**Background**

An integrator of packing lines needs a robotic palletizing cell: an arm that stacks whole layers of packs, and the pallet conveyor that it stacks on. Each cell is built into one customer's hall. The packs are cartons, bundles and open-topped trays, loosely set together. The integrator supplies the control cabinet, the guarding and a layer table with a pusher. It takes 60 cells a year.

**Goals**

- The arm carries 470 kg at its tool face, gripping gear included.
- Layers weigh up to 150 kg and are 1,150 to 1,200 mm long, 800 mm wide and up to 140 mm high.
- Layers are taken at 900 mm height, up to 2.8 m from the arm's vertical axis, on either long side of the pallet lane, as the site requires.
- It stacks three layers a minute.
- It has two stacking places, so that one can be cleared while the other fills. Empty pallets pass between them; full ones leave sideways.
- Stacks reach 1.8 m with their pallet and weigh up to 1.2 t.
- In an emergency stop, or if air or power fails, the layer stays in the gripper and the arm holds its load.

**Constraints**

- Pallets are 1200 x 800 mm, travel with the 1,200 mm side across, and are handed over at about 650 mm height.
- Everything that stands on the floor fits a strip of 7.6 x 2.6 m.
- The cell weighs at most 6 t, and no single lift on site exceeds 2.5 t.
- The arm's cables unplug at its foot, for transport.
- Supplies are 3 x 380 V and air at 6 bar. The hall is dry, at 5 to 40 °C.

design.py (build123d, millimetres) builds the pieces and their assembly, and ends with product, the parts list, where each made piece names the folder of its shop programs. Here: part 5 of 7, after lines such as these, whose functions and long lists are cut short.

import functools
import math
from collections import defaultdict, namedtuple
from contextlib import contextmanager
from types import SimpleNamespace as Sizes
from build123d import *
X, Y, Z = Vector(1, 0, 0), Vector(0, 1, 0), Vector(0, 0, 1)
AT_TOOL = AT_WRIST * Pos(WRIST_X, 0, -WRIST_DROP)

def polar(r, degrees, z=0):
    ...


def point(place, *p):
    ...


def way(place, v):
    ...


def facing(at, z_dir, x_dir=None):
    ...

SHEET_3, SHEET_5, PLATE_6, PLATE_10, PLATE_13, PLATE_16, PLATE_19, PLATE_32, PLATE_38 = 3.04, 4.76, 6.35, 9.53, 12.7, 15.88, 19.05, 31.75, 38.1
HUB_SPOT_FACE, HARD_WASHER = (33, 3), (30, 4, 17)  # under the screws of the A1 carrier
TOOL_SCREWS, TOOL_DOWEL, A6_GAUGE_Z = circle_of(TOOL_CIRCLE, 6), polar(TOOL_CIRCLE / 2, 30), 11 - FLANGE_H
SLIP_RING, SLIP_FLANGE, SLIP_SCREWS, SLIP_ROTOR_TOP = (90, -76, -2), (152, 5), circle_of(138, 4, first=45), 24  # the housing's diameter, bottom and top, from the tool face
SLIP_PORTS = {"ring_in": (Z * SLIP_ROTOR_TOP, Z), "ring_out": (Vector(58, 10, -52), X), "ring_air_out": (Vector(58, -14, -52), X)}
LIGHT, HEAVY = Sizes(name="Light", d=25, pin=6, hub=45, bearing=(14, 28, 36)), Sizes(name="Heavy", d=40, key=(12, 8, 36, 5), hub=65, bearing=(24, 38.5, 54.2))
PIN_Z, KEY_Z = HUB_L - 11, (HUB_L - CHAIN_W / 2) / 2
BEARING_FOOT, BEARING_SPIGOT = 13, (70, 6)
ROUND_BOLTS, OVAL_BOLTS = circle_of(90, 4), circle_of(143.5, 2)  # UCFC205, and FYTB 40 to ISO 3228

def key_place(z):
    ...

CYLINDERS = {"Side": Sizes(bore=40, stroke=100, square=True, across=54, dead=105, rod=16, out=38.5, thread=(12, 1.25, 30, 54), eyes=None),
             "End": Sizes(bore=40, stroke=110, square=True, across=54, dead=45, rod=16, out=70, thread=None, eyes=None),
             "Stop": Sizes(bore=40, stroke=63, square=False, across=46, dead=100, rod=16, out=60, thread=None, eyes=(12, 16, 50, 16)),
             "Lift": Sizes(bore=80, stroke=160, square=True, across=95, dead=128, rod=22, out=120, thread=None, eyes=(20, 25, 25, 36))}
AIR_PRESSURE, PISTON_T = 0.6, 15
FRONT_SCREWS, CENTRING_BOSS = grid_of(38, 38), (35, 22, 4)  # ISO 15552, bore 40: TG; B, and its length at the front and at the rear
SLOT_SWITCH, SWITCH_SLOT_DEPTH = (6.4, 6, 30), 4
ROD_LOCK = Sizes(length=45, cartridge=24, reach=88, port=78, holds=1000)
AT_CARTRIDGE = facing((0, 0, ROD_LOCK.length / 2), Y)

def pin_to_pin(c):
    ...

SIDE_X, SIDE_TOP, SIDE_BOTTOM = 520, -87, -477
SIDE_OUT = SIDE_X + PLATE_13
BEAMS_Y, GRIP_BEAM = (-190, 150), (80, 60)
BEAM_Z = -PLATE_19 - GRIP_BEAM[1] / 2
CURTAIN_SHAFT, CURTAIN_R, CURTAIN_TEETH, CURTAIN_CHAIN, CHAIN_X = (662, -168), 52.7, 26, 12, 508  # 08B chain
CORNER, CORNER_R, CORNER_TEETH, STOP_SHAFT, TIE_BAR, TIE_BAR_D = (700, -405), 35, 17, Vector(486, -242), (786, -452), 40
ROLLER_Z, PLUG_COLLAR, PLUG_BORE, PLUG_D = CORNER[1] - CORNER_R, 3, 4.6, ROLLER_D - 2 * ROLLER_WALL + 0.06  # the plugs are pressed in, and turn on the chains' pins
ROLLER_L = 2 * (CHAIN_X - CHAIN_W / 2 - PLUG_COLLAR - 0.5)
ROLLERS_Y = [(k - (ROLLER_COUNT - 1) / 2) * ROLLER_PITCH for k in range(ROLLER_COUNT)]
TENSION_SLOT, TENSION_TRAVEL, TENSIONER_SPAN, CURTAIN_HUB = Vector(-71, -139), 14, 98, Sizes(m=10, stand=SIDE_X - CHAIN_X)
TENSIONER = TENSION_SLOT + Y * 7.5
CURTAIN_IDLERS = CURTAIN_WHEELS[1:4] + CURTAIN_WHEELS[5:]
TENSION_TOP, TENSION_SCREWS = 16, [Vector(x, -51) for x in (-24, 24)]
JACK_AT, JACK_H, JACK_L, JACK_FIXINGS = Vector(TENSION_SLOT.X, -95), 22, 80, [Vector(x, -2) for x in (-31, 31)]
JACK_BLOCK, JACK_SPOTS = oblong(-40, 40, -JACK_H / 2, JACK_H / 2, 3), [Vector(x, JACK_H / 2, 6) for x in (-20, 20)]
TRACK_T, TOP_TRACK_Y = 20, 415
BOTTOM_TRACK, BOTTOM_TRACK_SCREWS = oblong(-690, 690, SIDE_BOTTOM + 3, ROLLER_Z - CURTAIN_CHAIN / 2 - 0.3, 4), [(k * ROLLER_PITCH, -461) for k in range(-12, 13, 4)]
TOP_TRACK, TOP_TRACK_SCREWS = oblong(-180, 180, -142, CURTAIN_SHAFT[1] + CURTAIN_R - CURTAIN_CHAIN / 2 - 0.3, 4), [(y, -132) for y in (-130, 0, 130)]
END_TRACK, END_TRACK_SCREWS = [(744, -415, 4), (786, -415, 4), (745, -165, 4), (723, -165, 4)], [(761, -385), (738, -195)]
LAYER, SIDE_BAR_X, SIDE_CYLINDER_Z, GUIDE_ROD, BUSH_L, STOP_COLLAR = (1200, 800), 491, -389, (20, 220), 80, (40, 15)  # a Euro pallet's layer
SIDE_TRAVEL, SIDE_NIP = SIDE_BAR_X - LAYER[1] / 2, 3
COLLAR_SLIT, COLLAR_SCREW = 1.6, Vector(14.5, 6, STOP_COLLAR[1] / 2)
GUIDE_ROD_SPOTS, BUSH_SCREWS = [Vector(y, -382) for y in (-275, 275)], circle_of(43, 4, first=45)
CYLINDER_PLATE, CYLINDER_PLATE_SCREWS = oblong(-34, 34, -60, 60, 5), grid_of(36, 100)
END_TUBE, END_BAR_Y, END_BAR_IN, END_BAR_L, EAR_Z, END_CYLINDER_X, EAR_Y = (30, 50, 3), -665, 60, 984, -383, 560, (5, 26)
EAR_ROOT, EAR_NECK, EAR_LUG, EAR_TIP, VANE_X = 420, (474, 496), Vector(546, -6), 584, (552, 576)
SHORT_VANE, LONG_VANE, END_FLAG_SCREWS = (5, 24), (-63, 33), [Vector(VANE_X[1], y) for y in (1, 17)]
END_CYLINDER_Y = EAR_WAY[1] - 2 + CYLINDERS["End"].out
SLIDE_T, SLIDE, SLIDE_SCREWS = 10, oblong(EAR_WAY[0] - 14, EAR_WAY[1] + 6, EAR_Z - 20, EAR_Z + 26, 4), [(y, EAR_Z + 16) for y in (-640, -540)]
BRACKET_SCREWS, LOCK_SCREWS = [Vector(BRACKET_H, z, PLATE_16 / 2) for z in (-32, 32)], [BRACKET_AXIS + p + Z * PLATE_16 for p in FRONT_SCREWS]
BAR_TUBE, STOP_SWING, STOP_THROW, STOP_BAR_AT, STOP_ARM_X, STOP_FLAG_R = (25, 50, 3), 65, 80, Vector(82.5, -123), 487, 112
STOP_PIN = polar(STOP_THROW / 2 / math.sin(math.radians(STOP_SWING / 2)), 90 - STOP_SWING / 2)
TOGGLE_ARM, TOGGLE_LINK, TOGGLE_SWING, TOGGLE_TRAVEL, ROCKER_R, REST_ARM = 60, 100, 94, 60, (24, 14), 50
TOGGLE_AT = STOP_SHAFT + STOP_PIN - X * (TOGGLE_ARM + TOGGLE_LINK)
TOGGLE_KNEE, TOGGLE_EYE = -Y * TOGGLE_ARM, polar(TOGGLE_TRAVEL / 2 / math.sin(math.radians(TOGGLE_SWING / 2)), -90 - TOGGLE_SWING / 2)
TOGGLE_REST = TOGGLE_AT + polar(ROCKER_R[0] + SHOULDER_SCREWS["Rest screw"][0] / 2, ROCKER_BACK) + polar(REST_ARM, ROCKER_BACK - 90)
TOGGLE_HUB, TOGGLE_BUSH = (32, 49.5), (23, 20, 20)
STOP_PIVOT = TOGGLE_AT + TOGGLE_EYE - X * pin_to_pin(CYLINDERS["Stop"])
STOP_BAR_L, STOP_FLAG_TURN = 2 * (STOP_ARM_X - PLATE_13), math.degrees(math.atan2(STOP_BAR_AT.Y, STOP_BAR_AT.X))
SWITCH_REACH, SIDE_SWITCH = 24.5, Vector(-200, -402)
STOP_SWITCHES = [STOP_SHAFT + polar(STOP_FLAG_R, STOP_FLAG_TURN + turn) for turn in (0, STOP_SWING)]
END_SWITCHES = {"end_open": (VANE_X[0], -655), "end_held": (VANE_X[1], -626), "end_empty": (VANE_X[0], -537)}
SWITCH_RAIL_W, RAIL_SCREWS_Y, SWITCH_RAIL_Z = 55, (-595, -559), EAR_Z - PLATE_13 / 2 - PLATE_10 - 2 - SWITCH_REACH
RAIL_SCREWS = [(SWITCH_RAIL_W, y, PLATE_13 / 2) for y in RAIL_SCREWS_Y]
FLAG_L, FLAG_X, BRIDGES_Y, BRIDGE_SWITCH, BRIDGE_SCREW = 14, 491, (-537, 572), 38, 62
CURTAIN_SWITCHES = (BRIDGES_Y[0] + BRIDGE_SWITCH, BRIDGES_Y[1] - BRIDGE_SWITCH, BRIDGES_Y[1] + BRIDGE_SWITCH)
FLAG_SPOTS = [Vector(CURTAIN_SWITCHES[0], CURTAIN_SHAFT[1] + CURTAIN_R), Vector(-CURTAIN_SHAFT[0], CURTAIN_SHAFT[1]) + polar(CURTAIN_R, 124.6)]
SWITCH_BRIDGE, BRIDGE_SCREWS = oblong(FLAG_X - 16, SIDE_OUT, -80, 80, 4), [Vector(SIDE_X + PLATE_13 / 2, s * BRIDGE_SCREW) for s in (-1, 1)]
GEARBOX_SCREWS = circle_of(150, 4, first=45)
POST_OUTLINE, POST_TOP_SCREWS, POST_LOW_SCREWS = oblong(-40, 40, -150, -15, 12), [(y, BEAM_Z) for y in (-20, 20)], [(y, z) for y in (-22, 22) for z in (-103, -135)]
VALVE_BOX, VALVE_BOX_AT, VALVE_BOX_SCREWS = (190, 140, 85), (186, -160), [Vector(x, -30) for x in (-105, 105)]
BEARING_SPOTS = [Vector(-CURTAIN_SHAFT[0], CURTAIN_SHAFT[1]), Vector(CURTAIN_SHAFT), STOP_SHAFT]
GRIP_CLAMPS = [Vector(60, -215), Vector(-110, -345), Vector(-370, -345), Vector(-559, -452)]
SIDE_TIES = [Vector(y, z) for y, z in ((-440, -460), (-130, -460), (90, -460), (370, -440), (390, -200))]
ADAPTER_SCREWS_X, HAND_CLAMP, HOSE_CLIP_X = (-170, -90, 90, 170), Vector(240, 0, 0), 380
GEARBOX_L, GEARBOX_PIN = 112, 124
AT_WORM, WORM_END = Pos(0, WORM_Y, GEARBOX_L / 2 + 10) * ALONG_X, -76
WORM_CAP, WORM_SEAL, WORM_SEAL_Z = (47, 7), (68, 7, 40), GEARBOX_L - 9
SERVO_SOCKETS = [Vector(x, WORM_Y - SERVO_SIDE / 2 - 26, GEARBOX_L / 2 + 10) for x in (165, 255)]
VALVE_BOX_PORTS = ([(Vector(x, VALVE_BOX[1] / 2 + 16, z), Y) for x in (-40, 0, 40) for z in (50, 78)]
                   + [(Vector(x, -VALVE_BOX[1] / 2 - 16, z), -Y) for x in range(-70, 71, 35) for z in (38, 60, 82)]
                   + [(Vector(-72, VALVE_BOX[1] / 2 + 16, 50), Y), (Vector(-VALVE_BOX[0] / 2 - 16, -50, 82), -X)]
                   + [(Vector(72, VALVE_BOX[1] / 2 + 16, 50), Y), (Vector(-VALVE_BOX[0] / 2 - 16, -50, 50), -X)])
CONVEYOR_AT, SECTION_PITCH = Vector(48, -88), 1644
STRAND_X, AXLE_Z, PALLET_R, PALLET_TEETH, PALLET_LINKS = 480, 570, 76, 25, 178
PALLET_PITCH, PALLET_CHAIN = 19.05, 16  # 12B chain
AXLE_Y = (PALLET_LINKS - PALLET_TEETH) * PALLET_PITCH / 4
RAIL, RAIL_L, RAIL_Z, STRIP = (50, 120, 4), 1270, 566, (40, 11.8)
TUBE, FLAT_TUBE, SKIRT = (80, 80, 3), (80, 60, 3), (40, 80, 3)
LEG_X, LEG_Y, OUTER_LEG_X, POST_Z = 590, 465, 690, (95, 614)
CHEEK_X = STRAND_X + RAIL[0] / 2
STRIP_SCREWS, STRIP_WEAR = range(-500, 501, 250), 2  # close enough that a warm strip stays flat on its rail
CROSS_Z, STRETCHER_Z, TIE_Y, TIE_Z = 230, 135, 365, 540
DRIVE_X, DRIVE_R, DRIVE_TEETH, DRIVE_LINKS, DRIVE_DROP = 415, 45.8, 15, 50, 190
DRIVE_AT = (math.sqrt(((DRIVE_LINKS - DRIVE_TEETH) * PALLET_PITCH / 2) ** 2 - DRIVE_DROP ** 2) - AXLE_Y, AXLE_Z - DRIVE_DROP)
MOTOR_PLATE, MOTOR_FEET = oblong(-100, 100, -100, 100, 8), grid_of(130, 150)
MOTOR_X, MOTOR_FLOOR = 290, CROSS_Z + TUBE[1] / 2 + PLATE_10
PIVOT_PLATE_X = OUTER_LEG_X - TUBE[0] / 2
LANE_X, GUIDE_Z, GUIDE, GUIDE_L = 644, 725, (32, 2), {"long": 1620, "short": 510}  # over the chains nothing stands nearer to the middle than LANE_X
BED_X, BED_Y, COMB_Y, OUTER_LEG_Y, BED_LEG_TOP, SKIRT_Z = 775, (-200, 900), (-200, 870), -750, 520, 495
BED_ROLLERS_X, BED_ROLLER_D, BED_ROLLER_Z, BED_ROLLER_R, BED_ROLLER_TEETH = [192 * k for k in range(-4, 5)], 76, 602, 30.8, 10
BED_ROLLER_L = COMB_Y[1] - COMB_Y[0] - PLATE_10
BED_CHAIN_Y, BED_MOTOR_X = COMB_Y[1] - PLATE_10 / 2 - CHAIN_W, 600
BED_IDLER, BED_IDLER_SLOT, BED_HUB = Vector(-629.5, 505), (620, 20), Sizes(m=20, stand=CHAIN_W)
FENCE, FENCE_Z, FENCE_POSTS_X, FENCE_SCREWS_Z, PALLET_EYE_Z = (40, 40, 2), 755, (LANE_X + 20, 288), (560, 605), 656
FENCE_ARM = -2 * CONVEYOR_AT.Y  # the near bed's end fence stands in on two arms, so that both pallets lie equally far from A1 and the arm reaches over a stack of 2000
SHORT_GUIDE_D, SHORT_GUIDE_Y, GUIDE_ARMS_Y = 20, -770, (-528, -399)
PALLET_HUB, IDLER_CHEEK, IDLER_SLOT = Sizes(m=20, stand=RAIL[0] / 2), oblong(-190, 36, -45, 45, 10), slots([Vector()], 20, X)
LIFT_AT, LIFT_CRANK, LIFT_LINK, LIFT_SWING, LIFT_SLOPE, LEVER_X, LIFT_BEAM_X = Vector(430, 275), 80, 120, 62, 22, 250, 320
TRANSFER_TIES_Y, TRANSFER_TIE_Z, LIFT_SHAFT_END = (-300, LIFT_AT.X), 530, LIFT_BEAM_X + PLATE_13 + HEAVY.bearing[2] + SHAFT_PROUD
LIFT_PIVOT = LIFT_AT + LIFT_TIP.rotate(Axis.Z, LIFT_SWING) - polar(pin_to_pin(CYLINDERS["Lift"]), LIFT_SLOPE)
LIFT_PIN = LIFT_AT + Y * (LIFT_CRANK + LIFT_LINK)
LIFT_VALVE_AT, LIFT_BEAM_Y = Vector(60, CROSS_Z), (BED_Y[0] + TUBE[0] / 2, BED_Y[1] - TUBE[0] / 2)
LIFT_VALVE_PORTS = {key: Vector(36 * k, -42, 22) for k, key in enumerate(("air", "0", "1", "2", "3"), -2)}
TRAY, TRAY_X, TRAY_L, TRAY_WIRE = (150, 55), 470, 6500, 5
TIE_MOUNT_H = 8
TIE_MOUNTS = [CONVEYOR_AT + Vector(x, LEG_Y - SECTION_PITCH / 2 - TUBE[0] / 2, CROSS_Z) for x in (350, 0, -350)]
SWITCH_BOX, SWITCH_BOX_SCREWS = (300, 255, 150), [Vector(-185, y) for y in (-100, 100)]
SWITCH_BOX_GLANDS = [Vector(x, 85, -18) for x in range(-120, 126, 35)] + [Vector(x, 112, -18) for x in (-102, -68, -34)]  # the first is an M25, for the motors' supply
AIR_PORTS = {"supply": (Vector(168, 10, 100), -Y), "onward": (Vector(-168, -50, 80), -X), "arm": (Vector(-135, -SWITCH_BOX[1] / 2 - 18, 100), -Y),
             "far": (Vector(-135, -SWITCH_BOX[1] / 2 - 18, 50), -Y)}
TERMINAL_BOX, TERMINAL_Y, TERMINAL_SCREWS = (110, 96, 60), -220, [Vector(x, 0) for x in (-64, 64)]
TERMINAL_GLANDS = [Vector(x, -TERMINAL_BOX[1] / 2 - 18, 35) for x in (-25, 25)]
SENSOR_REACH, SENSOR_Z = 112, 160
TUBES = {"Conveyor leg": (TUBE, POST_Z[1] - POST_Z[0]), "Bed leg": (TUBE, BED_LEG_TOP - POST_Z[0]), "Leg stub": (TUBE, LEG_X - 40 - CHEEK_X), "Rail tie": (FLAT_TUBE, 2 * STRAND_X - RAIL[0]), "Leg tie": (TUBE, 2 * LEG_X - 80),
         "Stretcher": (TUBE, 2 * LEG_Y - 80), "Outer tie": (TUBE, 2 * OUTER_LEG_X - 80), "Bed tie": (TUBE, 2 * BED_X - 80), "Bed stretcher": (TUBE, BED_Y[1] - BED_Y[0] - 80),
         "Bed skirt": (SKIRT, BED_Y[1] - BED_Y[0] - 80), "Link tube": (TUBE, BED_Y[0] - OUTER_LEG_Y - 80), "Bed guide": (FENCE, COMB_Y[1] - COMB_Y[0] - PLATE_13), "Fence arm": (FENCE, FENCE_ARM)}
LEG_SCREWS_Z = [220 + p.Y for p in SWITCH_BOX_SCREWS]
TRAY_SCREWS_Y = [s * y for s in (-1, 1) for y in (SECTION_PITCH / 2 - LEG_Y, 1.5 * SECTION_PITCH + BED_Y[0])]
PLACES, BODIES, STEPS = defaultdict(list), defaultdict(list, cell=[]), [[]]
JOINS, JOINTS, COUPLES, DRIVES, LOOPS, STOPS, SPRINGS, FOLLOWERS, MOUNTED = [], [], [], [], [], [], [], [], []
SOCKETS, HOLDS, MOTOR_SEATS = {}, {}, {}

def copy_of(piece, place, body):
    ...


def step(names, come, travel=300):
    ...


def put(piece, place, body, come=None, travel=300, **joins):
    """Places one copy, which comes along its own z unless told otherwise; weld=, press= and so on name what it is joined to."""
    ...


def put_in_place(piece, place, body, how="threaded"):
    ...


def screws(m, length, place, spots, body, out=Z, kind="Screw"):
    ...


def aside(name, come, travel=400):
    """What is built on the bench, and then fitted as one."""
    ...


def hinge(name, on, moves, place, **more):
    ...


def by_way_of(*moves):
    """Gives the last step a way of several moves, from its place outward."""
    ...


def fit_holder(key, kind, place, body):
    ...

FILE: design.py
def upright(frame, x, u=0, v=0, side=1):
    """A place in a plane across x: its z points along side * x, its y upward."""
    return frame * facing((x, u, v), X * side, Y * side)


def across(frame, side, inner, t, u=0, v=0):
    """The place of a plate that is drawn in (y, z), on either side; inner is how far its inner face is from the middle."""
    return upright(frame, inner if side > 0 else -inner - t, u, v)


def pinned(piece, place, body, axle):
    """A hub on its shaft, with its spring pin."""
    wheel = put(piece, place, body, -way(place, Z), 250)
    put("Light spring pin", place * facing((-LIGHT.hub / 2, 0, PIN_Z), X), body, travel=70, press=[wheel, axle])
    return wheel


def keyed(piece, place, body, axle):
    """A hub on its shaft, with key and set screw."""
    put("Shaft key", place * key_place(KEY_Z), body, travel=20, press=axle)
    wheel = put(piece, place, body, -way(place, Z), 300)
    put("Set screw", place * facing((0, -HEAVY.d / 2 - 10, PIN_Z), -Y), body, travel=20)
    return wheel


def lock_nuts(m, place, spots, body, come=-Z, travel=20):
    """They sit on the underside of place."""
    step([copy_of(f"Nut M{m}", place * facing(p, -Z), body) for p in spots], come, travel)


def slip_bearing(kind, place, body, shaft_body, axle, come=None):
    parts = step([copy_of(f"{kind} bearing housing", place, body), copy_of(f"{kind} bearing insert", place, shaft_body)], way(place, Z) if come is None else come, 60)
    JOINS.append([parts[1], axle, "clamp"])


def fit_bearing(kind, place, body, shaft_body, axle, screw_length=25):
    slip_bearing(kind, place, body, shaft_body, axle)
    screws(10 if kind == "Round" else 12, screw_length, place * Pos(0, 0, BEARING_FOOT), ROUND_BOLTS if kind == "Round" else OVAL_BOLTS, body)


def fit_idler(name, piece, place, body):
    """place looks toward the plate that carries it."""
    hinge(name, body, name, place)
    return step([copy_of(f"{piece} hub", place, body), copy_of(piece, place, name)], -way(place, Z), 40)[1]


def chained(follows, drive, wheel, driver, chain, **more):
    COUPLES.append({"follows": follows, "drive": drive, "between": [wheel, driver], "belt": chain, **more})

def fit_cylinder(key, kind, place, body, rod_body, come, ports, out=0):
    """out: how far the rod stands out as drawn; ports: the side that the hoses come from."""
    c = CYLINDERS[kind]
    parts = step([copy_of(f"{kind} cylinder", place, body), copy_of(f"{kind} cylinder rod", place * Pos(0, 0, out), rod_body)], come, 150)
    for k, z in enumerate((-12, 12 - c.stroke - c.dead)):
        SOCKETS[f"{key}{k}"] = {"on": parts[0], "by": "fitting", "at": point(place, 0, 0, z) + ports * c.across / 2, "out": ports}
    return parts


def air_drive(name, kind, on, place, parts, out=0, pulls=0, stop=None, locks=False):
    """The slide of a cylinder that pushes, or of so many that pull; out: how far along its stroke it is drawn; stop: where, and between what, it is stopped short of its stroke."""
    c = CYLINDERS[kind]
    end, pair = stop or (c.stroke - out, parts[::-1])
    force = 10 * math.floor(AIR_PRESSURE * math.pi / 40 * (pulls * (c.bore ** 2 - c.rod ** 2) or c.bore ** 2))
    JOINTS.append({"name": name, "type": "slide", "on": on, "moves": name, "at": place.position, "axis": way(place, -Z if pulls else Z), "range": [-out, end]})
    STOPS.extend([{"joint": name, "at": -out, "between": parts[::-1]}, {"joint": name, "at": end, "between": pair}])
    DRIVES.append({"joint": name, "by": parts, "rated": force, "peak": force, "speed": 200, "brake": locks})


def fit_switch(key, place, body, piece="Proximity switch"):
    SOCKETS[key] = {"on": put(piece, place, body, travel=30), "by": "lead", "at": point(place, 0, 0, SWITCH_REACH), "out": way(place, Z)}


def fit_side_bar(key, side):
    name, body, out = f"{key} bar", "gripper", X * side
    mount = upright(AT_TOOL, side * SIDE_OUT, 0, SIDE_CYLINDER_Z, side)
    c, front = CYLINDERS["Side"], mount * Pos(0, 0, PLATE_13) * Rot(0, 180, 0)
    with aside(f"{key} cylinder", out, 80):
        put("Cylinder plate", mount, body)
        parts = fit_cylinder(key, "Side", front, body, name, out, Y)
        screws(6, 25, mount, FRONT_SCREWS, body, -Z)
        slot = front * Pos(0, c.across / 2 - 1.5 - SWITCH_SLOT_DEPTH, SIDE_TRAVEL - c.stroke - c.dead / 2)
        SOCKETS[f"{key}_shut"] = {"on": put("Cylinder switch", slot, body, Z, 20, clamp=parts[0]), "by": "lead", "at": point(slot, 0, SLOT_SWITCH[1] - 2, -SLOT_SWITCH[2] / 2), "out": out}
    screws(8, 25, mount * Pos(0, 0, PLATE_13), CYLINDER_PLATE_SCREWS, body)
    guides = [upright(AT_TOOL, side * SIDE_OUT, spot.X, spot.Y, side) for spot in GUIDE_ROD_SPOTS]
    for at in guides:
        bush = put("Linear bush", at, body, travel=20)
        screws(5, 20, at * Pos(0, 0, 8), BUSH_SCREWS, body)
    face = upright(AT_TOOL, side * SIDE_BAR_X, side=side)
    with aside(name, -out):
        put("Side bar", face, name)
        rods = step([copy_of("Guide rod", face * Pos(p + Z * PLATE_16), name) for p in GUIDE_ROD_SPOTS[::side]], out, 20)
        screws(10, 30, face * Pos(0, 0, 0.5), GUIDE_ROD_SPOTS, name, -Z, "Flat screw")
    for at, rod in zip((at * Pos(0, 0, BUSH_L + SIDE_TRAVEL + SIDE_NIP) for at in guides), rods):
        collar = put("Stop collar", at, name, travel=40, clamp=rod)
        screws(6, 16, at, [COLLAR_SCREW], name, Y)
    air_drive(name, "Side", body, front, parts, stop=(SIDE_TRAVEL + SIDE_NIP, [collar, bush]))


def fit_jack_screws(key, at):
    put("Jack block", at, "gripper", travel=20)
    screws(6, 25, at * Pos(0, 0, PLATE_16), JACK_FIXINGS, "gripper")
    head = TENSIONER.Y + TENSION_TOP + JACK_L - JACK_AT.Y - JACK_H / 2
    for k, top in enumerate((at * facing(spot, Y) for spot in JACK_SPOTS), 1):
        with aside(f"{key} jack {k}", Z, 40):
            put("Jack screw", top * Pos(0, 0, head), "gripper")
            put("Nut M8", top, "gripper", -Z, 45)


def build_gripper_side(key, side):
    """A side plate with its tracks, idlers and bar; gives the idlers."""
    hand, body, idlers = AT_TOOL, "gripper", {}
    track, inner, outer = across(hand, side, SIDE_X - TRACK_T, TRACK_T), upright(hand, side * (SIDE_X - TRACK_T)), upright(hand, side * SIDE_OUT)
    with aside(f"gripper {key}", X * side):
        put("Side plate", across(hand, side, SIDE_X, PLATE_13), body)
        for piece, spots, y in (("Bottom track", BOTTOM_TRACK_SCREWS, 0), ("Top track", TOP_TRACK_SCREWS, -TOP_TRACK_Y), ("Top track", TOP_TRACK_SCREWS, TOP_TRACK_Y)):
            put(piece, track * Pos(y, 0), body, X * -side, 50)
            screws(6, 30, inner * Pos(y, 0), spots, body, Z * -side, "Flat screw")
        for end in (-1, 1):
            put("End track", track if end > 0 else track * Pos(0, 0, TRACK_T) * Rot(0, 180, 0), body, X * -side, 50)
            screws(6, 30, inner, [(end * y, z) for y, z in END_TRACK_SCREWS], body, Z * -side, "Flat screw")
        put("Tension plate", across(hand, side, SIDE_OUT, PLATE_10) * Pos(TENSIONER), body, X * side, 20)
        screws(8, 20, outer * Pos(TENSION_SLOT + Z * side * PLATE_10), TENSION_SCREWS, body, Z * side)
        fit_jack_screws(key, upright(hand, side * SIDE_OUT, JACK_AT.X, JACK_AT.Y, side))
        for k, (y, z, r) in enumerate(CURTAIN_IDLERS, 1):
            name = f"{key} idler {k}"
            idlers[name] = fit_idler(name, "Large idler" if r == CURTAIN_R else "Small idler", upright(hand, side * CHAIN_X, y, z, side), body), r < 0
            at = upright(hand, side * SIDE_OUT, y, z, side)
            if r > 0:
                put("Idler washer", at, body, travel=20)
            screws(10, 35, at, [Z * (2.5 if r > 0 else PLATE_10)], body)
        fit_side_bar(key, side)
        put("Ear slide", across(hand, side, SIDE_OUT, SLIDE_T), body, X * side, 20)
        screws(6, 20, outer * Pos(0, 0, side * SLIDE_T), SLIDE_SCREWS, body, Z * side)
        for switch, spot in zip(("stop_down", "stop_up"), STOP_SWITCHES * (side > 0)):
            fit_switch(switch, outer * Pos(spot), body)
            put("Switch nut", outer * facing(spot - Z * PLATE_13, -Z), body, travel=30)
    for y in BEAMS_Y:
        put("Beam post", across(hand, side, SIDE_OUT, PLATE_13, y), body, X * side, 50)
        screws(10, 35, outer * Pos(y, 0, side * PLATE_13), POST_TOP_SCREWS, body, Z * side)
        screws(10, 25, outer * Pos(y, 0, side * PLATE_13), POST_LOW_SCREWS, body, Z * side)
    return idlers


def fit_end_bar():
    face = AT_TOOL * Pos(0, END_BAR_Y + END_BAR_IN, EAR_Z)
    with aside("end bar", X, 100):
        bar = put("End bar", upright(face, -END_BAR_L / 2, -END_TUBE[0] / 2, (PLATE_13 + END_TUBE[1]) / 2), "end bar")
        for turn in (0, 180):
            put("End ear", face * Rot(0, turn, 0) * Pos(0, 0, -PLATE_13 / 2), "end bar", -Z, 20, weld=bar)


def fit_end_cylinder(key, side):
    front = AT_TOOL * facing((side * END_CYLINDER_X, END_CYLINDER_Y, EAR_Z), -Y, X)
    bracket = AT_TOOL * facing((side * SIDE_OUT, END_CYLINDER_Y - ROD_LOCK.length, EAR_Z), -Y, X * side)
    with aside(f"{key} end cylinder", X * side, 80):
        put("Cylinder bracket", bracket, "gripper")
        parts = fit_cylinder(f"{key}_end", "End", front, "gripper", "end bar", Y, -Z, CYLINDERS["End"].stroke - END_BAR_IN)
        screws(6, 30, bracket, LOCK_SCREWS, "gripper", kind="Flat screw")
    screws(8, 70, bracket, BRACKET_SCREWS, "gripper", X)
    screws(8, 45, AT_TOOL, [(side * END_CYLINDER_X, END_BAR_Y + END_BAR_IN + EAR_LUG.Y, EAR_Z)], "end bar", -Y)
    SOCKETS[f"{key}_lock"] = {"on": parts[0], "by": "fitting", "at": point(front * AT_CARTRIDGE, 0, 0, ROD_LOCK.port) + Y * ROD_LOCK.cartridge / 2, "out": Y}
    if side > 0:
        air_drive("end bar", "End", "gripper", front, parts, END_BAR_IN, pulls=2, locks=True)


def fit_toggle():
    """Rocker, link and cylinder, inside the back plate; drawn open."""
    wall, c, rocker = upright(AT_TOOL, -SIDE_X), CYLINDERS["Stop"], "stop rocker"
    pivot, middle, face = wall * Pos(TOGGLE_AT), wall * Pos(0, 0, c.eyes[2] / 2), upright(AT_TOOL, -STOP_ARM_X) * Pos(TOGGLE_AT)
    front = middle * facing(STOP_PIVOT + X * (pin_to_pin(c) - c.out), X, Z)
    knee, pin = point(middle, TOGGLE_AT + TOGGLE_KNEE), point(middle, STOP_SHAFT + STOP_PIN.rotate(Axis.Z, STOP_SWING))
    put("Hardened washer", pivot, "gripper", travel=20)
    with aside("toggle", X, 100):
        foot = pivot * Pos(0, 0, HARD_WASHER[1] + 0.1)
        hub = put("Toggle hub", foot, rocker)
        lever = put("Toggle rocker", face, rocker, travel=40, weld=hub)
        for z, come in ((0, -X), (TOGGLE_HUB[1] - TOGGLE_BUSH[1], X)):
            put("Toggle bush", foot * Pos(0, 0, z), rocker, come, 30, press=hub)
        put("Toggle link", facing(knee, pin - knee, X), "stop link", -X, 40)
        parts = fit_cylinder("stop", "Stop", front, "stop cylinder", "layer stop", -X, -Z)
        for spot in (TOGGLE_KNEE, TOGGLE_EYE):
            put("Rod end screw", face * facing(spot, -Z), rocker, travel=40)
    put("Toggle screw", pivot * Pos(0, 0, HARD_WASHER[1]), "gripper", travel=80)
    put("Trunnion screw", wall * Pos(STOP_PIVOT), "gripper", travel=70)
    rest = put("Rest screw", wall * Pos(TOGGLE_REST), "gripper", travel=70)  # tightened to 30 N m, since its shoulder stands on aluminium
    hinge(rocker, "gripper", rocker, middle * Pos(TOGGLE_AT))
    hinge("stop link", rocker, "stop link", facing(knee, X))
    hinge("stop cylinder", "gripper", "stop cylinder", middle * Pos(STOP_PIVOT))
    air_drive("layer stop", "Stop", "stop cylinder", front, parts, stop=(TOGGLE_TRAVEL, [lever, rest]))
    LOOPS.extend([{"between": ["layer stop", rocker], "at": point(front, 0, 0, c.out), "axis": X}, {"between": ["stop link", "stop shaft"], "at": pin, "axis": X}])


def fit_layer_stop():
    """Drawn raised; gives its shaft."""
    name, swung = "stop shaft", Pos(STOP_SHAFT) * Rot(0, 0, STOP_SWING)
    at = lambda x: upright(AT_TOOL, x) * swung
    fit_toggle()
    with aside("layer stop", X, 100):
        bar = put("Stop bar", at(-STOP_BAR_L / 2) * Pos(STOP_BAR_AT), name)
        arms = [put("Stop arm", across(AT_TOOL, side, STOP_BAR_L / 2, PLATE_13) * swung, name, X * side, 20, weld=bar) for side in (-1, 1)]
        axle = put("Stop shaft", at(0), name, X, 1200, weld=arms)  # TIG fillets with blended toes, on the arms' inner faces only; the shaft's ends stay plain
        put("Stop flag", at(STOP_ARM_X) * Pos(polar(STOP_FLAG_R, STOP_FLAG_TURN)), name, travel=20, weld=arms[1])
    STEPS[-1][-1]["turn"] = {"at": at(0).position, "axis": X, "angle": -10}
    put("Rod end screw", at(-STOP_ARM_X) * facing(STOP_PIN, -Z), name, travel=70)
    hinge(name, "gripper", name, at(0))
    return axle


def fit_curtain():
    """Shafts, chains and rollers; gives the shafts, and for each side the driving sprocket with its chain."""
    hand, body, axles, wheels = AT_TOOL, "gripper", {}, {}
    for name, spot in zip(("curtain", "curtain idler"), BEARING_SPOTS):
        at = upright(hand, 0, spot.X, spot.Y)
        with aside(name, X, 100):
            axles[name] = put("Curtain drive shaft" if name == "curtain" else "Curtain idler shaft", at, name)
            wheels[name] = [pinned("Curtain sprocket", upright(hand, end * CHAIN_X, spot.X, spot.Y, -end), name, axles[name]) for end in (-1, 1)]
        hinge(name, body, name, at)
    back = put_in_place("Curtain chain", upright(hand, -CHAIN_X), body)
    for k, y in enumerate(ROLLERS_Y, 1):  # listed with the frame; they spin on the chains' pins, and ride 1335 with them, up the -y end and under the beams, to open the floor
        with aside(f"roller {k}", X, 50):
            tube = put("Curtain roller", upright(hand, -ROLLER_L / 2, y, ROLLER_Z), body)
            for end in (-1, 1):
                put("Roller plug", upright(hand, end * ROLLER_L / 2, y, ROLLER_Z, -end), body, X * end, 40, press=tube)
    front = put_in_place("Flag chain", upright(hand, CHAIN_X), body)
    for spot in FLAG_SPOTS:
        put("Curtain flag", upright(hand, FLAG_X - FLAG_L / 2) * Pos(spot), body, -X, 30, press=front)
    chained("curtain idler", "curtain", wheels["curtain idler"][1], wheels["curtain"][1], front)
    return axles, dict(zip((-1, 1), zip(wheels["curtain"], (back, front))))


def fit_gripper_switches():
    hand, body, front = AT_TOOL, "gripper", upright(AT_TOOL, SIDE_OUT)
    for y in BRIDGES_Y:
        put("Switch bridge", hand * Pos(0, y, SIDE_TOP), body, travel=20)
        screws(6, 30, hand * Pos(0, y, SIDE_TOP + PLATE_19), BRIDGE_SCREWS, body)
    for key, y in zip(("floor_shut", "floor_slow", "floor_open"), CURTAIN_SWITCHES):
        fit_switch(key, hand * Pos(FLAG_X, y, SIDE_TOP + PLATE_19), body)
    flag, rail = hand * Pos(0, END_BAR_Y + END_BAR_IN, EAR_Z - PLATE_13 / 2 - PLATE_10), hand * Pos(SIDE_OUT, 0, SWITCH_RAIL_Z)
    put("End flag", flag, "end bar", -Z, 20)
    screws(5, 20, flag, END_FLAG_SCREWS, "end bar", -Z, "Flat screw")
    put("Switch rail", rail, body, X, 60)
    screws(6, 65, rail, RAIL_SCREWS, body, X)
    for key, (x, y) in END_SWITCHES.items():
        fit_switch(key, hand * facing((x, y, SWITCH_RAIL_Z), -Z), body)
    fit_switch("side_open", front * Pos(SIDE_SWITCH), body)


def build_gripper():
    hand, body = AT_TOOL, "gripper"
    with aside("gripper", -Z, 60):
        adapter = put("Adapter plate", hand * Pos(0, 0, -PLATE_19), body)
        put("Centring ring", hand, body, travel=40, press=adapter)
        fit_holder("hand", "Cable holder", hand * facing(HAND_CLAMP - Z * PLATE_19, -Z, X), body)
        for y in BEAMS_Y:
            put("Gripper beam", upright(hand, 0, y, BEAM_Z), body, -Z, 100)
            screws(10, 40, hand, [(x, y, 0) for x in ADAPTER_SCREWS_X], body)
        for k, x in enumerate((HOSE_CLIP_X, -HOSE_CLIP_X)):
            fit_holder(f"beam_clip{k}", "Cable holder", hand * Pos(x, BEAMS_Y[1], -PLATE_19), body)
        for key, side in (("back", -1), ("front", 1)):
            idlers = build_gripper_side(key, side)
            if side < 0:
                for end in (-1, 1):
                    put("Tie bar", upright(hand, -SIDE_X, end * TIE_BAR[0], TIE_BAR[1]), body)
                fit_end_bar()
                axles, drivers = fit_curtain()
                axles["stop shaft"] = fit_layer_stop()
            for name, (wheel, outside) in idlers.items():
                chained(name, "curtain", wheel, *drivers[side], crossed=outside)
            outer = upright(hand, side * SIDE_OUT)
            screws(10, 35, outer, [(end * TIE_BAR[0], TIE_BAR[1]) for end in (-1, 1)], body, Z * side)
            for name, spot in list(zip(axles, BEARING_SPOTS))[side > 0:]:
                fit_bearing("Round", upright(hand, side * SIDE_OUT, spot.X, spot.Y, side), body, name, axles[name])
            fit_end_cylinder(key, side)
            for k, (spot, kind) in enumerate(zip(GRIP_CLAMPS if side > 0 else GRIP_CLAMPS[:1], ("Cable", "Cable", "Coil", "Small coil")), 1):
                fit_holder(f"{key}_clip{k}", f"{kind} holder", outer * facing(spot, Z * side, -X if k > 1 else -Y), body)
        front = upright(hand, SIDE_OUT)
        box = front * Pos(BEARING_SPOTS[0])
        unit = step([copy_of("Curtain servo", box, body), copy_of("Worm wheel", box, "curtain"), copy_of("Worm gearbox", box, body),
                     copy_of("Worm end cap", box * AT_WORM * Pos(0, 0, WORM_END), body), copy_of("Worm wheel seal", box * Pos(0, 0, WORM_SEAL_Z), body)], X, 160)
        screws(8, 20, box * Pos(0, 0, 10), GEARBOX_SCREWS[2:] + GEARBOX_SCREWS[:1], body)
        put("Light spring pin", box * facing((-LIGHT.hub / 2, 0, GEARBOX_PIN), X), "curtain", -Y, 60, press=[unit[1], axles["curtain"]])
        valves = front * Pos(VALVE_BOX_AT)
        put("Valve box", valves, body)
        screws(6, 40, valves * Pos(0, 0, 29), VALVE_BOX_SCREWS, body)
        fit_gripper_switches()
        for k, (spot, bundle) in enumerate(zip(SIDE_TIES, (10, 11, 11, 8, 8))):
            fit_tie(f"side_tie{k}", front * Pos(spot), "Side plate-2", body, bundle)
        lock_side = upright(hand, END_CYLINDER_X + CYLINDERS["End"].across / 2, END_CYLINDER_Y - ROD_LOCK.length / 2, EAR_Z)
        fit_tie("down_tie", lock_side * Rot(0, 0, 90), "End cylinder-2", body, 4)
        for k, y in enumerate((-190, -370)):
            fit_tie(f"back_tie{k}", upright(hand, -SIDE_OUT, y, -341, -1), "Side plate-1", body, 12)
    screws(12, 35, hand * Pos(0, 0, -PLATE_19), TOOL_SCREWS, body, -Z)
    by_way_of(-Z * 45, -X * 380, Z * 80, -Y * 600)
    housing, rotor = step([copy_of("Slip ring housing", hand, body), copy_of("Slip ring rotor", hand, "wrist")], -Z)
    by_way_of(-Z * 215, -Y * 1100)
    screws(5, 20, hand * Pos(0, 0, -PLATE_19 - SLIP_FLANGE[1]), SLIP_SCREWS, body, -Z)
    by_way_of(-Z * 215, -Y * 1100)
    for key, (mouth, out) in SLIP_PORTS.items():
        SOCKETS[key] = {"on": rotor if key == "ring_in" else housing, "by": "fitting" if key == "ring_air_out" else "lead", "at": point(hand, mouth), "out": out}
    for key, mouth in zip(("servo_power", "servo_feedback"), SERVO_SOCKETS):
        SOCKETS[key] = {"on": unit[0], "by": "M17 6", "at": point(box, mouth), "out": -Z, "keyed": key, "fitted_in_place": True}
    for k, (mouth, out) in enumerate(VALVE_BOX_PORTS):
        SOCKETS[f"valves{k}"] = {"on": "Valve box-1", "by": "screw" if 11 <= k <= 22 else "fitting", "at": point(valves, mouth), "out": way(valves, out)}
    DRIVES.append({"joint": "curtain", "by": [unit[2], unit[1]], "rated": 45, "peak": 110, "speed": 900, "brake": True})


def fit_tie(key, place, on, body, bundle):
    """A tie mount for a bundle that runs along its x."""
    HOLDS[key] = {"tie": put("Tie mount", place, body, travel=20, glue=on), "at": point(place, 0, 0, TIE_MOUNT_H + bundle / 2 + 0.2), "along": way(place, X)}


def tube_between(name, frame, middle, along, come, body="cell", **joins):
    """A frame tube that lies level, centred on middle."""
    return put(name, frame * facing(Vector(middle) - along * TUBES[name][1] / 2, along, Z.cross(along)), body, way(frame, come), 120, **joins)


def rivet_nuts(place, spots, tubes, body="cell"):
    for spot, tube in zip(spots, tubes):
        put("Rivet nut", place * Pos(spot), body, travel=20, crimp=tube)


def fit_leg(kind, frame, x, y, come, to):
    leg = put(kind, Pos(point(frame, x, y, POST_Z[0])), "cell", way(frame, come), 120, weld=to)
    put("Leg cap", frame * Pos(x, y, POST_Z[0] - PLATE_19), "cell", -Z, 30, weld=leg)
    return Sizes(leg=leg, cap=put("Leg cap", frame * Pos(x, y, POST_Z[0] + TUBES[kind][1]), "cell", Z, 30, weld=leg), at=point(frame, x, y, 0))


def fit_feet(posts):
    for p in (post.at for post in posts.values()):
        with aside(f"foot {len(MOUNTED) - 3}", -Z, 60):
            MOUNTED.append(put("Levelling foot", Pos(p) * Rot(0, 0, 180 * (p.X < 0)), "cell"))
            lock_nuts(16, Pos(p), [Z * (POST_Z[0] - PLATE_19)], "cell", Z, 70)


def crosswise(frame, y, t, side=1, x=0):
    """The place of a plate that is drawn in (x, z), with its middle at y."""
    return frame * facing((x, y + side * t / 2, 0), Y * -side, X * side)


def fit_rails(frame, body, ties_y, tie_z, cheek_ends):
    rails = {-1: put("Chain rail", frame * facing((-STRAND_X, RAIL_L / 2, RAIL_Z), -Y, X), body)}
    ties = [tube_between("Rail tie", frame, (0, y, tie_z), X, X, body, weld=rails[-1]) for y in ties_y]
    rails[1] = put("Chain rail", frame * facing((STRAND_X, RAIL_L / 2, RAIL_Z), -Y, X), body, way(frame, X), weld=ties)
    for s in (-1, 1):
        for end in cheek_ends:
            put("Bearing cheek", upright(frame, s * (CHEEK_X + PLATE_10 / 2) - end * PLATE_10 / 2, end * AXLE_Y, AXLE_Z, end), body, way(frame, X * s), 30, weld=rails[s])
    return rails, ties


def fit_strips(frame, body, rails):
    for s in (-1, 1):
        top = frame * Pos(s * STRAND_X, 0, RAIL_Z + RAIL[1] / 2)
        rivet_nuts(top, [Y * y for y in STRIP_SCREWS], [rails[s]] * len(STRIP_SCREWS), body)
        put("Wear strip", top * facing((0, RAIL_L / 2, 0), -Y, X), body, Z, 50)
        screws(6, 25, top, [(0, y, STRIP[1] - STRIP_WEAR) for y in STRIP_SCREWS], body, kind="Flat screw")


def fit_axle(name, piece, frame, y, body, drive_side=0):
    """A shaft with its sprockets, in the bearings on the rails' cheeks."""
    at = lambda x, side=1: upright(frame, x, y, AXLE_Z, side)
    with aside(f"{name} shaft", way(frame, Z), 200):
        axle = put(piece, at(0, drive_side or 1), name)
        driven = drive_side and keyed("Drive sprocket", at(drive_side * DRIVE_X, -drive_side), name, axle)
        wheels = [keyed("Pallet sprocket", at(s * STRAND_X, -s), name, axle) for s in (-1, 1)]
    by_way_of(way(frame, Z * 90), way(frame, Y * math.copysign(300, y)))
    for s in (-1, 1):
        put("Nut plate", at(s * (CHEEK_X - PLATE_13), s), body, way(frame, -Z), 70)
        fit_bearing("Oval", at(s * (CHEEK_X + PLATE_10), s), body, name, axle, 35)
    hinge(name, "cell", name, at(0))
    return Sizes(axle=axle, driven=driven, wheels=wheels)


def fit_gearmotor(name, motor, lead_out):
    """motor is the place of its feet; gives its sprocket."""
    at = lambda x, side=1: upright(motor, x, 0, DRIVE_AT[1] - MOTOR_FLOOR, side)
    with aside(name, Z, 20):
        unit = step([copy_of("Gearmotor", motor, "cell"), copy_of("Gearmotor shaft", at(0), name)], Z)
        driver = keyed("Drive sprocket", at(DRIVE_X - MOTOR_X, -1), name, unit[1])
    screws(10, 40, motor * Pos(0, 0, 14), MOTOR_FEET, "cell")
    lock_nuts(10, motor * Pos(0, 0, -PLATE_10), MOTOR_FEET, "cell")
    SOCKETS[name.replace(" ", "_")] = {"on": unit[0], "by": "screw", "at": point(motor, -180, 0, 195) + lead_out * 45, "out": lead_out}
    hinge(name, "cell", name, at(0))
    DRIVES.append({"joint": name, "by": unit, "rated": 150, "peak": 300, "speed": 200, "brake": True})
    return driver

def build_section(k, centre):
    """A chain conveyor between the table's legs."""
    frame, name = Pos(CONVEYOR_AT + Y * centre), f"conveyor {k}"
    motor = frame * Pos(MOTOR_X, DRIVE_AT[0], MOTOR_FLOOR)
    with aside(name, Y * (1 if centre > 0 else -1), 3000):
        rails, _ = fit_rails(frame, "cell", (-TIE_Y, TIE_Y), TIE_Z, (-1, 1))
        posts = {(s, y): fit_leg("Conveyor leg", frame, s * LEG_X, y, X * s, tube_between("Leg stub", frame, (s * (CHEEK_X + LEG_X - 40) / 2, y, RAIL_Z), X, X * s, weld=rails[s])) for s in (-1, 1) for y in (LEG_Y, -LEG_Y)}
        for y in (LEG_Y, -LEG_Y):
            carrier = tube_between("Leg tie", frame, (0, y, CROSS_Z), X, -Z, weld=[posts[s, y].leg for s in (-1, 1)])
        for s in (-1, 1):
            tube_between("Stretcher", frame, (s * LEG_X, 0, STRETCHER_Z), Y, X * s, weld=[posts[s, y].leg for y in (-LEG_Y, LEG_Y)])
            brackets = [put("Guide bracket", crosswise(frame, y + 24, PLATE_10, s), "cell", X * s, weld=posts[s, y].leg) for y in (-LEG_Y, LEG_Y)]
            put("Long guide", frame * facing((s * (LANE_X + GUIDE[0] / 2), -GUIDE_L["long"] / 2, GUIDE_Z), Y), "cell", Z, weld=brackets)
        put("Motor plate", motor * Pos(0, 0, -PLATE_10), "cell", Z, 50, weld=carrier)
        fit_strips(frame, "cell", rails)
        for n, guide in list(enumerate(PLACES["Long guide"], 1))[-2:]:
            for mouth in (facing((0, 0, 0), -Z), Pos(0, 0, GUIDE_L["long"])):
                put("Guide cap", guide * mouth, "cell", travel=18, press=f"Long guide-{n}")
        fit_feet(posts)
        drive, tail = fit_axle(name, "Conveyor shaft", frame, -AXLE_Y, "cell", 1), fit_axle(f"{name} idler", "Conveyor shaft", frame, AXLE_Y, "cell")
        driver = fit_gearmotor(f"{name} motor", motor, Y)
        chained(name, f"{name} motor", drive.driven, driver, put_in_place("Drive chain", upright(frame, DRIVE_X), "cell"))
        chains = [put_in_place("Pallet chain", upright(frame, s * STRAND_X, 0, AXLE_Z), "cell") for s in (-1, 1)]
        chained(f"{name} idler", name, tail.wheels[0], drive.wheels[0], chains[0])


def weld_bed(bed, end, motors):
    """The fixed frame; end * x is the side of the fence and the cable tray. Gives its legs."""
    near, far = BED_Y
    ties, posts = [tube_between("Bed tie", bed, (0, near, CROSS_Z), X * end, -Z)], {}
    for s in (-1, 1):
        posts[s, near] = fit_leg("Bed leg", bed, s * BED_X, near, X * s, ties[0])
        bars = [tube_between(name, bed, (s * x, sum(BED_Y) / 2, z), Y, X * s, weld=posts[s, near].leg)
                for name, x, z in (("Bed stretcher", BED_X, STRETCHER_Z), ("Bed skirt", BED_X + (TUBE[0] - SKIRT[0]) / 2, SKIRT_Z))]
        posts[s, far] = fit_leg("Bed leg", bed, s * BED_X, far, Y, bars)
    ties.append(tube_between("Bed tie", bed, (0, far, CROSS_Z), X * end, -Z, weld=[posts[s, far].leg for s in (-1, 1)]))
    links = {s: tube_between("Link tube", bed, (s * OUTER_LEG_X, (OUTER_LEG_Y + near) / 2, CROSS_Z), Y, -Y, weld=ties[0]) for s in (-1, 1)}
    carriers = (tube_between("Outer tie", bed, (0, DRIVE_AT[0], CROSS_Z), X, -Z, weld=list(links.values())),
                tube_between("Bed stretcher", bed, (-end * BED_MOTOR_X, sum(BED_Y) / 2, CROSS_Z), Y, -Z, weld=ties))
    for motor, carrier in zip(motors, carriers):
        put("Motor plate", motor * Pos(0, 0, -PLATE_10), "cell", Z, 50, weld=carrier)
    put("Cylinder lug", across(bed, end, LEVER_X, PLATE_19) * Pos(LIFT_PIVOT), "cell", way(bed, Y), 30, weld=ties[0])
    combs = [put("Roller comb", crosswise(bed, y, PLATE_10), "cell", Z, weld=[posts[s, leg_y].leg for s in (-1, 1)]) for y, leg_y in zip(COMB_Y, BED_Y)]
    for s in (-1, 1):
        put("Lift beam", across(bed, s, LIFT_BEAM_X, PLATE_13), "cell", -Z, 150, weld=ties)
        posts[s, OUTER_LEG_Y] = fit_leg("Bed leg", bed, s * OUTER_LEG_X, OUTER_LEG_Y, -Y, links[s])
        cheek = put("Pivot plate", across(bed, s, PIVOT_PLATE_X, PLATE_13, -AXLE_Y, AXLE_Z), "cell", Z, 30, weld=posts[s, OUTER_LEG_Y].cap)
        put("Link bar", across(bed, s, PIVOT_PLATE_X + PLATE_13, PLATE_10, -AXLE_Y, AXLE_Z), "cell", Z, 200, weld=[cheek, combs[0]])
    return posts


def transfer_tilt():
    """How far the rails have sunk with the lift's rod in."""
    pivot = Vector(-AXLE_Y, AXLE_Z)
    pin, crank = LIFT_PIN - pivot, LIFT_AT + polar(LIFT_CRANK, 90 + LIFT_SWING) - pivot
    between = math.acos((pin.length ** 2 + crank.length ** 2 - LIFT_LINK ** 2) / (2 * pin.length * crank.length))
    return math.degrees(math.atan2(crank.Y, crank.X) + between - math.atan2(pin.Y, pin.X))


def fit_lift(k, bed, sunk, end):
    name, swung = f"lift shaft {k}", Pos(LIFT_AT) * Rot(0, 0, LIFT_SWING)
    c, outward = CYLINDERS["Lift"], way(bed, X)
    with aside(name, Z, 400):
        axle = put("Lift shaft", upright(bed, 0) * swung, name)
        for s in (-1, 1):
            put("Lift lever", across(bed, s, LEVER_X, PLATE_19) * swung, name, outward * s, weld=axle)
        for s, link in ((-1, f"left link {k}"), (1, f"right link {k}")):
            x = s * (LEVER_X + PLATE_19 + c.eyes[1] / 2)
            low, high = point(upright(bed, x) * swung, Y * LIFT_CRANK), point(upright(sunk, x), LIFT_PIN)
            put("Lift link", facing(low, high - low, outward), link, outward * s, 30)
            put("Lift screw", facing(low - outward * s * c.eyes[1] / 2, outward * s), name, travel=50)
            hinge(link, name, link, facing(low, outward))
            LOOPS.append({"between": [link, f"transfer {k}"], "at": high, "axis": outward})
    for s in (-1, 1):
        fit_bearing("Oval", upright(bed, s * (LIFT_BEAM_X + PLATE_13), LIFT_AT.X, LIFT_AT.Y, s), "cell", name, axle)
    pivot = upright(bed, end * (LEVER_X - c.eyes[1] / 2)) * Pos(LIFT_PIVOT) * Rot(0, 0, LIFT_SLOPE)
    front = pivot * facing((pin_to_pin(c) - c.out, 0, 0), X, Z)
    parts = fit_cylinder(f"lift{k}_", "Lift", front, f"lift cylinder {k}", f"lift {k}", -X, way(pivot, Y))
    for eye, body in ((pivot.position, "cell"), (point(front, 0, 0, c.out), name)):
        put("Lift screw", facing(eye + X * c.eyes[1] / 2, -X), body, travel=50)
    hinge(name, "cell", name, upright(bed, 0) * swung)
    hinge(f"lift cylinder {k}", "cell", f"lift cylinder {k}", pivot)
    air_drive(f"lift {k}", "Lift", f"lift cylinder {k}", front, parts)
    LOOPS.append({"between": [f"lift {k}", name], "at": point(front, 0, 0, c.out), "axis": X})
    at = upright(bed, end * (LIFT_BEAM_X + PLATE_13), LIFT_VALVE_AT.X, LIFT_VALVE_AT.Y, end)
    valve = put("Lift valve", at, "cell", travel=20)
    for key, mouth in LIFT_VALVE_PORTS.items():
        SOCKETS[f"valve{k}_{key}"] = {"on": valve, "by": "screw" if key in "03" else "fitting", "at": point(at, end * mouth.X, mouth.Y, mouth.Z), "out": -Z}


def fit_bed_rollers(k, bed, end, driver):
    at = bed * facing((end * BED_IDLER.X, BED_CHAIN_Y, BED_IDLER.Y), Y)
    wheel = fit_idler(f"bed {k} idler", "Bed idler", at, "cell")
    by_way_of(way(bed, -Y * 45), Z * 400)
    screws(20, 35, at, [Z * (BED_HUB.stand + PLATE_10)], "cell")
    rollers = {}
    for n, x in enumerate(BED_ROLLERS_X, 1):
        name, at = f"bed {k} roller {n}", bed * facing((x, COMB_Y[0] + PLATE_10 / 2, BED_ROLLER_Z), Y, Z)
        rollers[name] = step([copy_of("Roller axle", at, "cell"), copy_of("Bed roller", at, name)], Z, 100)[1]
        hinge(name, "cell", name, at * Pos(0, 0, BED_ROLLER_L / 2))
    for y, side in zip(COMB_Y, (-1, 1)):
        screws(10, 25, bed, [(x, y + side * PLATE_10 / 2, BED_ROLLER_Z) for x in BED_ROLLERS_X], "cell", Y * side)
    chain = put_in_place("Bed chain", crosswise(bed, BED_CHAIN_Y, 0, end), "cell")
    chained(f"bed {k} idler", f"bed {k} motor", wheel, driver, chain, crossed=True)
    for name, roller in rollers.items():
        chained(name, f"bed {k} motor", roller, driver, chain)


def fit_fences(k, bed, end):
    near, far = (y + PLATE_10 / 2 for y in COMB_Y)
    side_x, far_x = end * FENCE_POSTS_X[0], end * FENCE_POSTS_X[1]
    for fence, spots in (("far", ((-far_x, far), (far_x, far))), ("side", ((side_x, near), (side_x, far)))):
        on_arms = fence == "far" and end < 0
        with aside(f"{fence} fence {k}", Z, 150):
            if fence == "side":
                rail = tube_between("Bed guide", bed, (side_x, (near + PLATE_13 + far) / 2, FENCE_Z), Y, Z)
            else:
                rail = tube_between("Bed guide", bed, (0, far - FENCE[0] / 2 - FENCE_ARM * on_arms, FENCE_Z), X, Z)
            bearers = [tube_between("Fence arm", bed, (x, y - FENCE_ARM / 2, FENCE_Z), Y, Y, weld=rail) if on_arms else rail for x, y in spots]
            posts = [put("Fence post", crosswise(bed, y + PLATE_13 / 2, PLATE_13, x=x), "cell", -Z, 60, weld=bearer) for (x, y), bearer in zip(spots, bearers)]
            if fence == "far":
                put("Chain keeper", bed * Pos(0, far, BED_ROLLER_Z + BED_ROLLER_R + PALLET_CHAIN / 2 + 1), "cell", way(bed, -Y), 30, weld=posts)
        screws(10, 20, bed, [(x, y + PLATE_13, z) for x, y in spots for z in FENCE_SCREWS_Z], "cell", Y)
        by_way_of(way(bed, Y * 25), Z * 110, X * 80, Z * 200)
    fit_switch(f"pallet{k}", bed * facing((far_x, far + PLATE_13, PALLET_EYE_Z), Y), "cell", "Pallet sensor")


def build_transfer(k, end):
    """A roller bed with its chain transfer, which is drawn sunk; end is the side of the table that it stands on."""
    bed, name, body = Pos(CONVEYOR_AT + Y * end * 1.5 * SECTION_PITCH) * Rot(0, 0, 180 * (end < 0)), f"conveyor {k}", f"transfer {k}"
    pivot = Pos(0, -AXLE_Y, AXLE_Z)
    sunk = bed * pivot * Rot(transfer_tilt(), 0, 0) * pivot.inverse()
    motors = (Pos(point(bed, end * MOTOR_X, DRIVE_AT[0], MOTOR_FLOOR)), bed * Pos(-end * BED_MOTOR_X, BED_CHAIN_Y - DRIVE_X + MOTOR_X, MOTOR_FLOOR) * Rot(0, 0, 90))
    with aside(name, Y * end, 3000):
        fit_feet(weld_bed(bed, end, motors))
        for n, x in enumerate((180, -400)):
            fit_tie(f"bed{k}_tie{n}", Pos(point(bed, end * x, BED_Y[0], CROSS_Z + TUBE[1] / 2)), f"Bed tie-{2 * k - 5}", "cell", 8)
        fit_lift(k, bed, sunk, end)
        drivers = [fit_gearmotor(f"{what} {k} motor", motor, Y * -end) for what, motor in zip(("conveyor", "bed"), motors)]
        with aside(body, Z):
            rails, ties = fit_rails(sunk, body, TRANSFER_TIES_Y, TRANSFER_TIE_Z, (-1,))
            for s in (-1, 1):
                put("Idler cheek", across(sunk, s, CHEEK_X, PLATE_10, AXLE_Y, AXLE_Z), body, way(bed, X * s), 30, weld=rails[s])
                put("Lift lug", across(sunk, s, LEVER_X, PLATE_19) * Pos(LIFT_PIN), body, -Z, 30, weld=ties[1])
                arms = [put("Guide arm", crosswise(sunk, y, PLATE_10, s), body, way(bed, X * s), 30, weld=rails[s]) for y in GUIDE_ARMS_Y]
                put("Short guide", sunk * facing((s * (LANE_X + SHORT_GUIDE_D / 2), SHORT_GUIDE_Y, GUIDE_Z), Y), body, Z, 50, weld=arms)
            fit_strips(sunk, body, rails)
            drive, idlers = fit_axle(name, "Transfer shaft", sunk, -AXLE_Y, body, end), {}
            for s, idler_name in ((-1, f"{name} idler"), (1, f"{name} second idler")):
                slip_bearing("Oval", upright(bed, s * PIVOT_PLATE_X, -AXLE_Y, AXLE_Z, -s), "cell", name, drive.axle, way(bed, X * s))
                at = upright(sunk, s * STRAND_X, AXLE_Y, AXLE_Z, s)
                idlers[s] = idler_name, fit_idler(idler_name, "Pallet idler", at, body)
                screws(20, 40, at, [Z * (PALLET_HUB.stand + PLATE_10)], body)
        hinge(body, "cell", body, upright(bed, 0, -AXLE_Y, AXLE_Z))
        for s, wheel in zip((-1, 1), drive.wheels):
            at = upright(bed, s * PIVOT_PLATE_X, -AXLE_Y, AXLE_Z, s)
            screws(12, 50, at * Pos(0, 0, PLATE_13 + PLATE_10), OVAL_BOLTS, "cell")
            lock_nuts(12, at * Pos(0, 0, -BEARING_FOOT), OVAL_BOLTS, "cell", way(at, -Z))
            put("Lift screw", upright(sunk, s * (LEVER_X + PLATE_19), LIFT_PIN.X, LIFT_PIN.Y, s), body)
            by_way_of(way(bed, X * s * 50), way(bed, -Y * 120), Z * 400)
            chained(idlers[s][0], name, idlers[s][1], wheel, put_in_place("Pallet chain", upright(sunk, s * STRAND_X, 0, AXLE_Z), body))
        chained(name, f"{name} motor", drive.driven, drivers[0], put_in_place("Drive chain", upright(bed, end * DRIVE_X), "cell"))
        fit_bed_rollers(k, bed, end, drivers[1])
        fit_fences(k, bed, end)


def build_conveyor():
    for k, end in ((1, -1), (2, 1)):
        build_section(k, end * SECTION_PITCH / 2)
    for k, end in ((3, -1), (4, 1)):
        build_transfer(k, end)
    tray = Pos(CONVEYOR_AT + Vector(TRAY_X, 0, CROSS_Z + TUBE[1] / 2))
    rivet_nuts(tray, [Y * y for y in TRAY_SCREWS_Y], ("Leg tie-1", "Bed tie-1", "Leg tie-4", "Bed tie-3"))
    put("Wire tray", tray, "cell", Y, 7000)
    screws(6, 20, tray, [(0, y, 5) for y in TRAY_SCREWS_Y], "cell")
    for k, spot in enumerate(TIE_MOUNTS):
        fit_tie(f"air_tie{k}", facing(spot, -Y, X), "Leg tie-1", "cell", 12)
    for k, y in enumerate((-SECTION_PITCH / 2 + 300, SECTION_PITCH / 2 + 300)):
        fit_tie(f"far_tie{k}", facing(CONVEYOR_AT + Vector(LEG_X + TUBE[0] / 2, y, STRETCHER_Z), X, Y), f"Stretcher-{2 * k + 2}", "cell", 12)
    box = upright(Pos(CONVEYOR_AT), LEG_X + 40, -SECTION_PITCH / 2 - LEG_Y - SWITCH_BOX_SCREWS[0].X, POST_Z[0] + sum(LEG_SCREWS_Z) / 2)
    rivet_nuts(box, SWITCH_BOX_SCREWS, ["Conveyor leg-4"] * 2)
    put("Junction box", box, "cell")
    screws(6, 16, box * Pos(0, 0, 3), SWITCH_BOX_SCREWS, "cell")
    for k, mouth in enumerate(SWITCH_BOX_GLANDS):
        SOCKETS[f"box{k}"] = {"on": "Junction box-1", "by": "screw", "at": point(box, mouth), "out": -X}
    for key, (mouth, out) in AIR_PORTS.items():
        SOCKETS[f"air_{key}"] = {"on": "Junction box-1", "by": "fitting", "at": point(box, mouth), "out": way(box, out)}
    box = upright(Pos(CONVEYOR_AT), CHEEK_X, TERMINAL_Y - SECTION_PITCH / 2, RAIL_Z)
    rivet_nuts(box, TERMINAL_SCREWS, ["Chain rail-2"] * 2)
    put("Terminal box", box, "cell")
    screws(6, 16, box * Pos(0, 0, 3), TERMINAL_SCREWS, "cell")
    for k, mouth in enumerate(TERMINAL_GLANDS):
        SOCKETS[f"terminal{k}"] = {"on": "Terminal box-1", "by": "screw", "at": point(box, mouth), "out": -Z}
    for piece, side in (("Reflector", -1), ("Photocell", 1)):
        post = facing(CONVEYOR_AT + Vector(side * LEG_X, -SECTION_PITCH / 2 - LEG_Y, POST_Z[1] + PLATE_19), Z, X * side)
        put(piece, post, "cell", travel=20)
    SOCKETS["photocell"] = {"on": "Photocell-1", "by": "M12 4", "at": point(post, SENSOR_REACH + 22, 0, SENSOR_Z - 12), "out": X}


# ---------------------------------------------------------------- wiring
# The controller's cabinet is left out. It holds the servo amplifiers, the brake outputs, the conveyor's contactors, the stop circuit that cuts them all, and a fuse or breaker for each line below.
# Earth: base and table by 16 mm2 each; the connector box with the rear drum by 16 mm2 from the base, and the power inlets' frames from the box;
# the link arm by 6 mm2 from the forearm; the other links, the gripper and the conveyor frames by the PE cores of the motors that they carry.
# 400 V servo, 28 A (74 A peak) each: A1, A2, A3 by 4x10; 13 A (32 A peak) each: A5, A6 by 6x2.5, all with PTFE cores; 2.5 A: curtain by 6x1.
# 24 V brakes, 1.2 A each: A1, A2, A3 by 2x0.5, the others by cores 5 and 6 of the motor's cable.
# 24 V, 0.4 A and RS-485: resolver board, by the data cable; it reads the five resolvers by 6x0.14.
# 24 V, 0.5 A and bus: the gripper's valves, nine proximity switches and two cylinder switches, and each bed's lift valve and pallet sensor, by 4x0.5. 24 V, 30 mA.
# Air, 6 bar: junction box, lift valves, base, wrist coupling, slip ring, valve box, cylinders and rod locks.


def run(*via, **words):
    return {"via": [list(v) if isinstance(v, tuple) else v for v in via], **words}
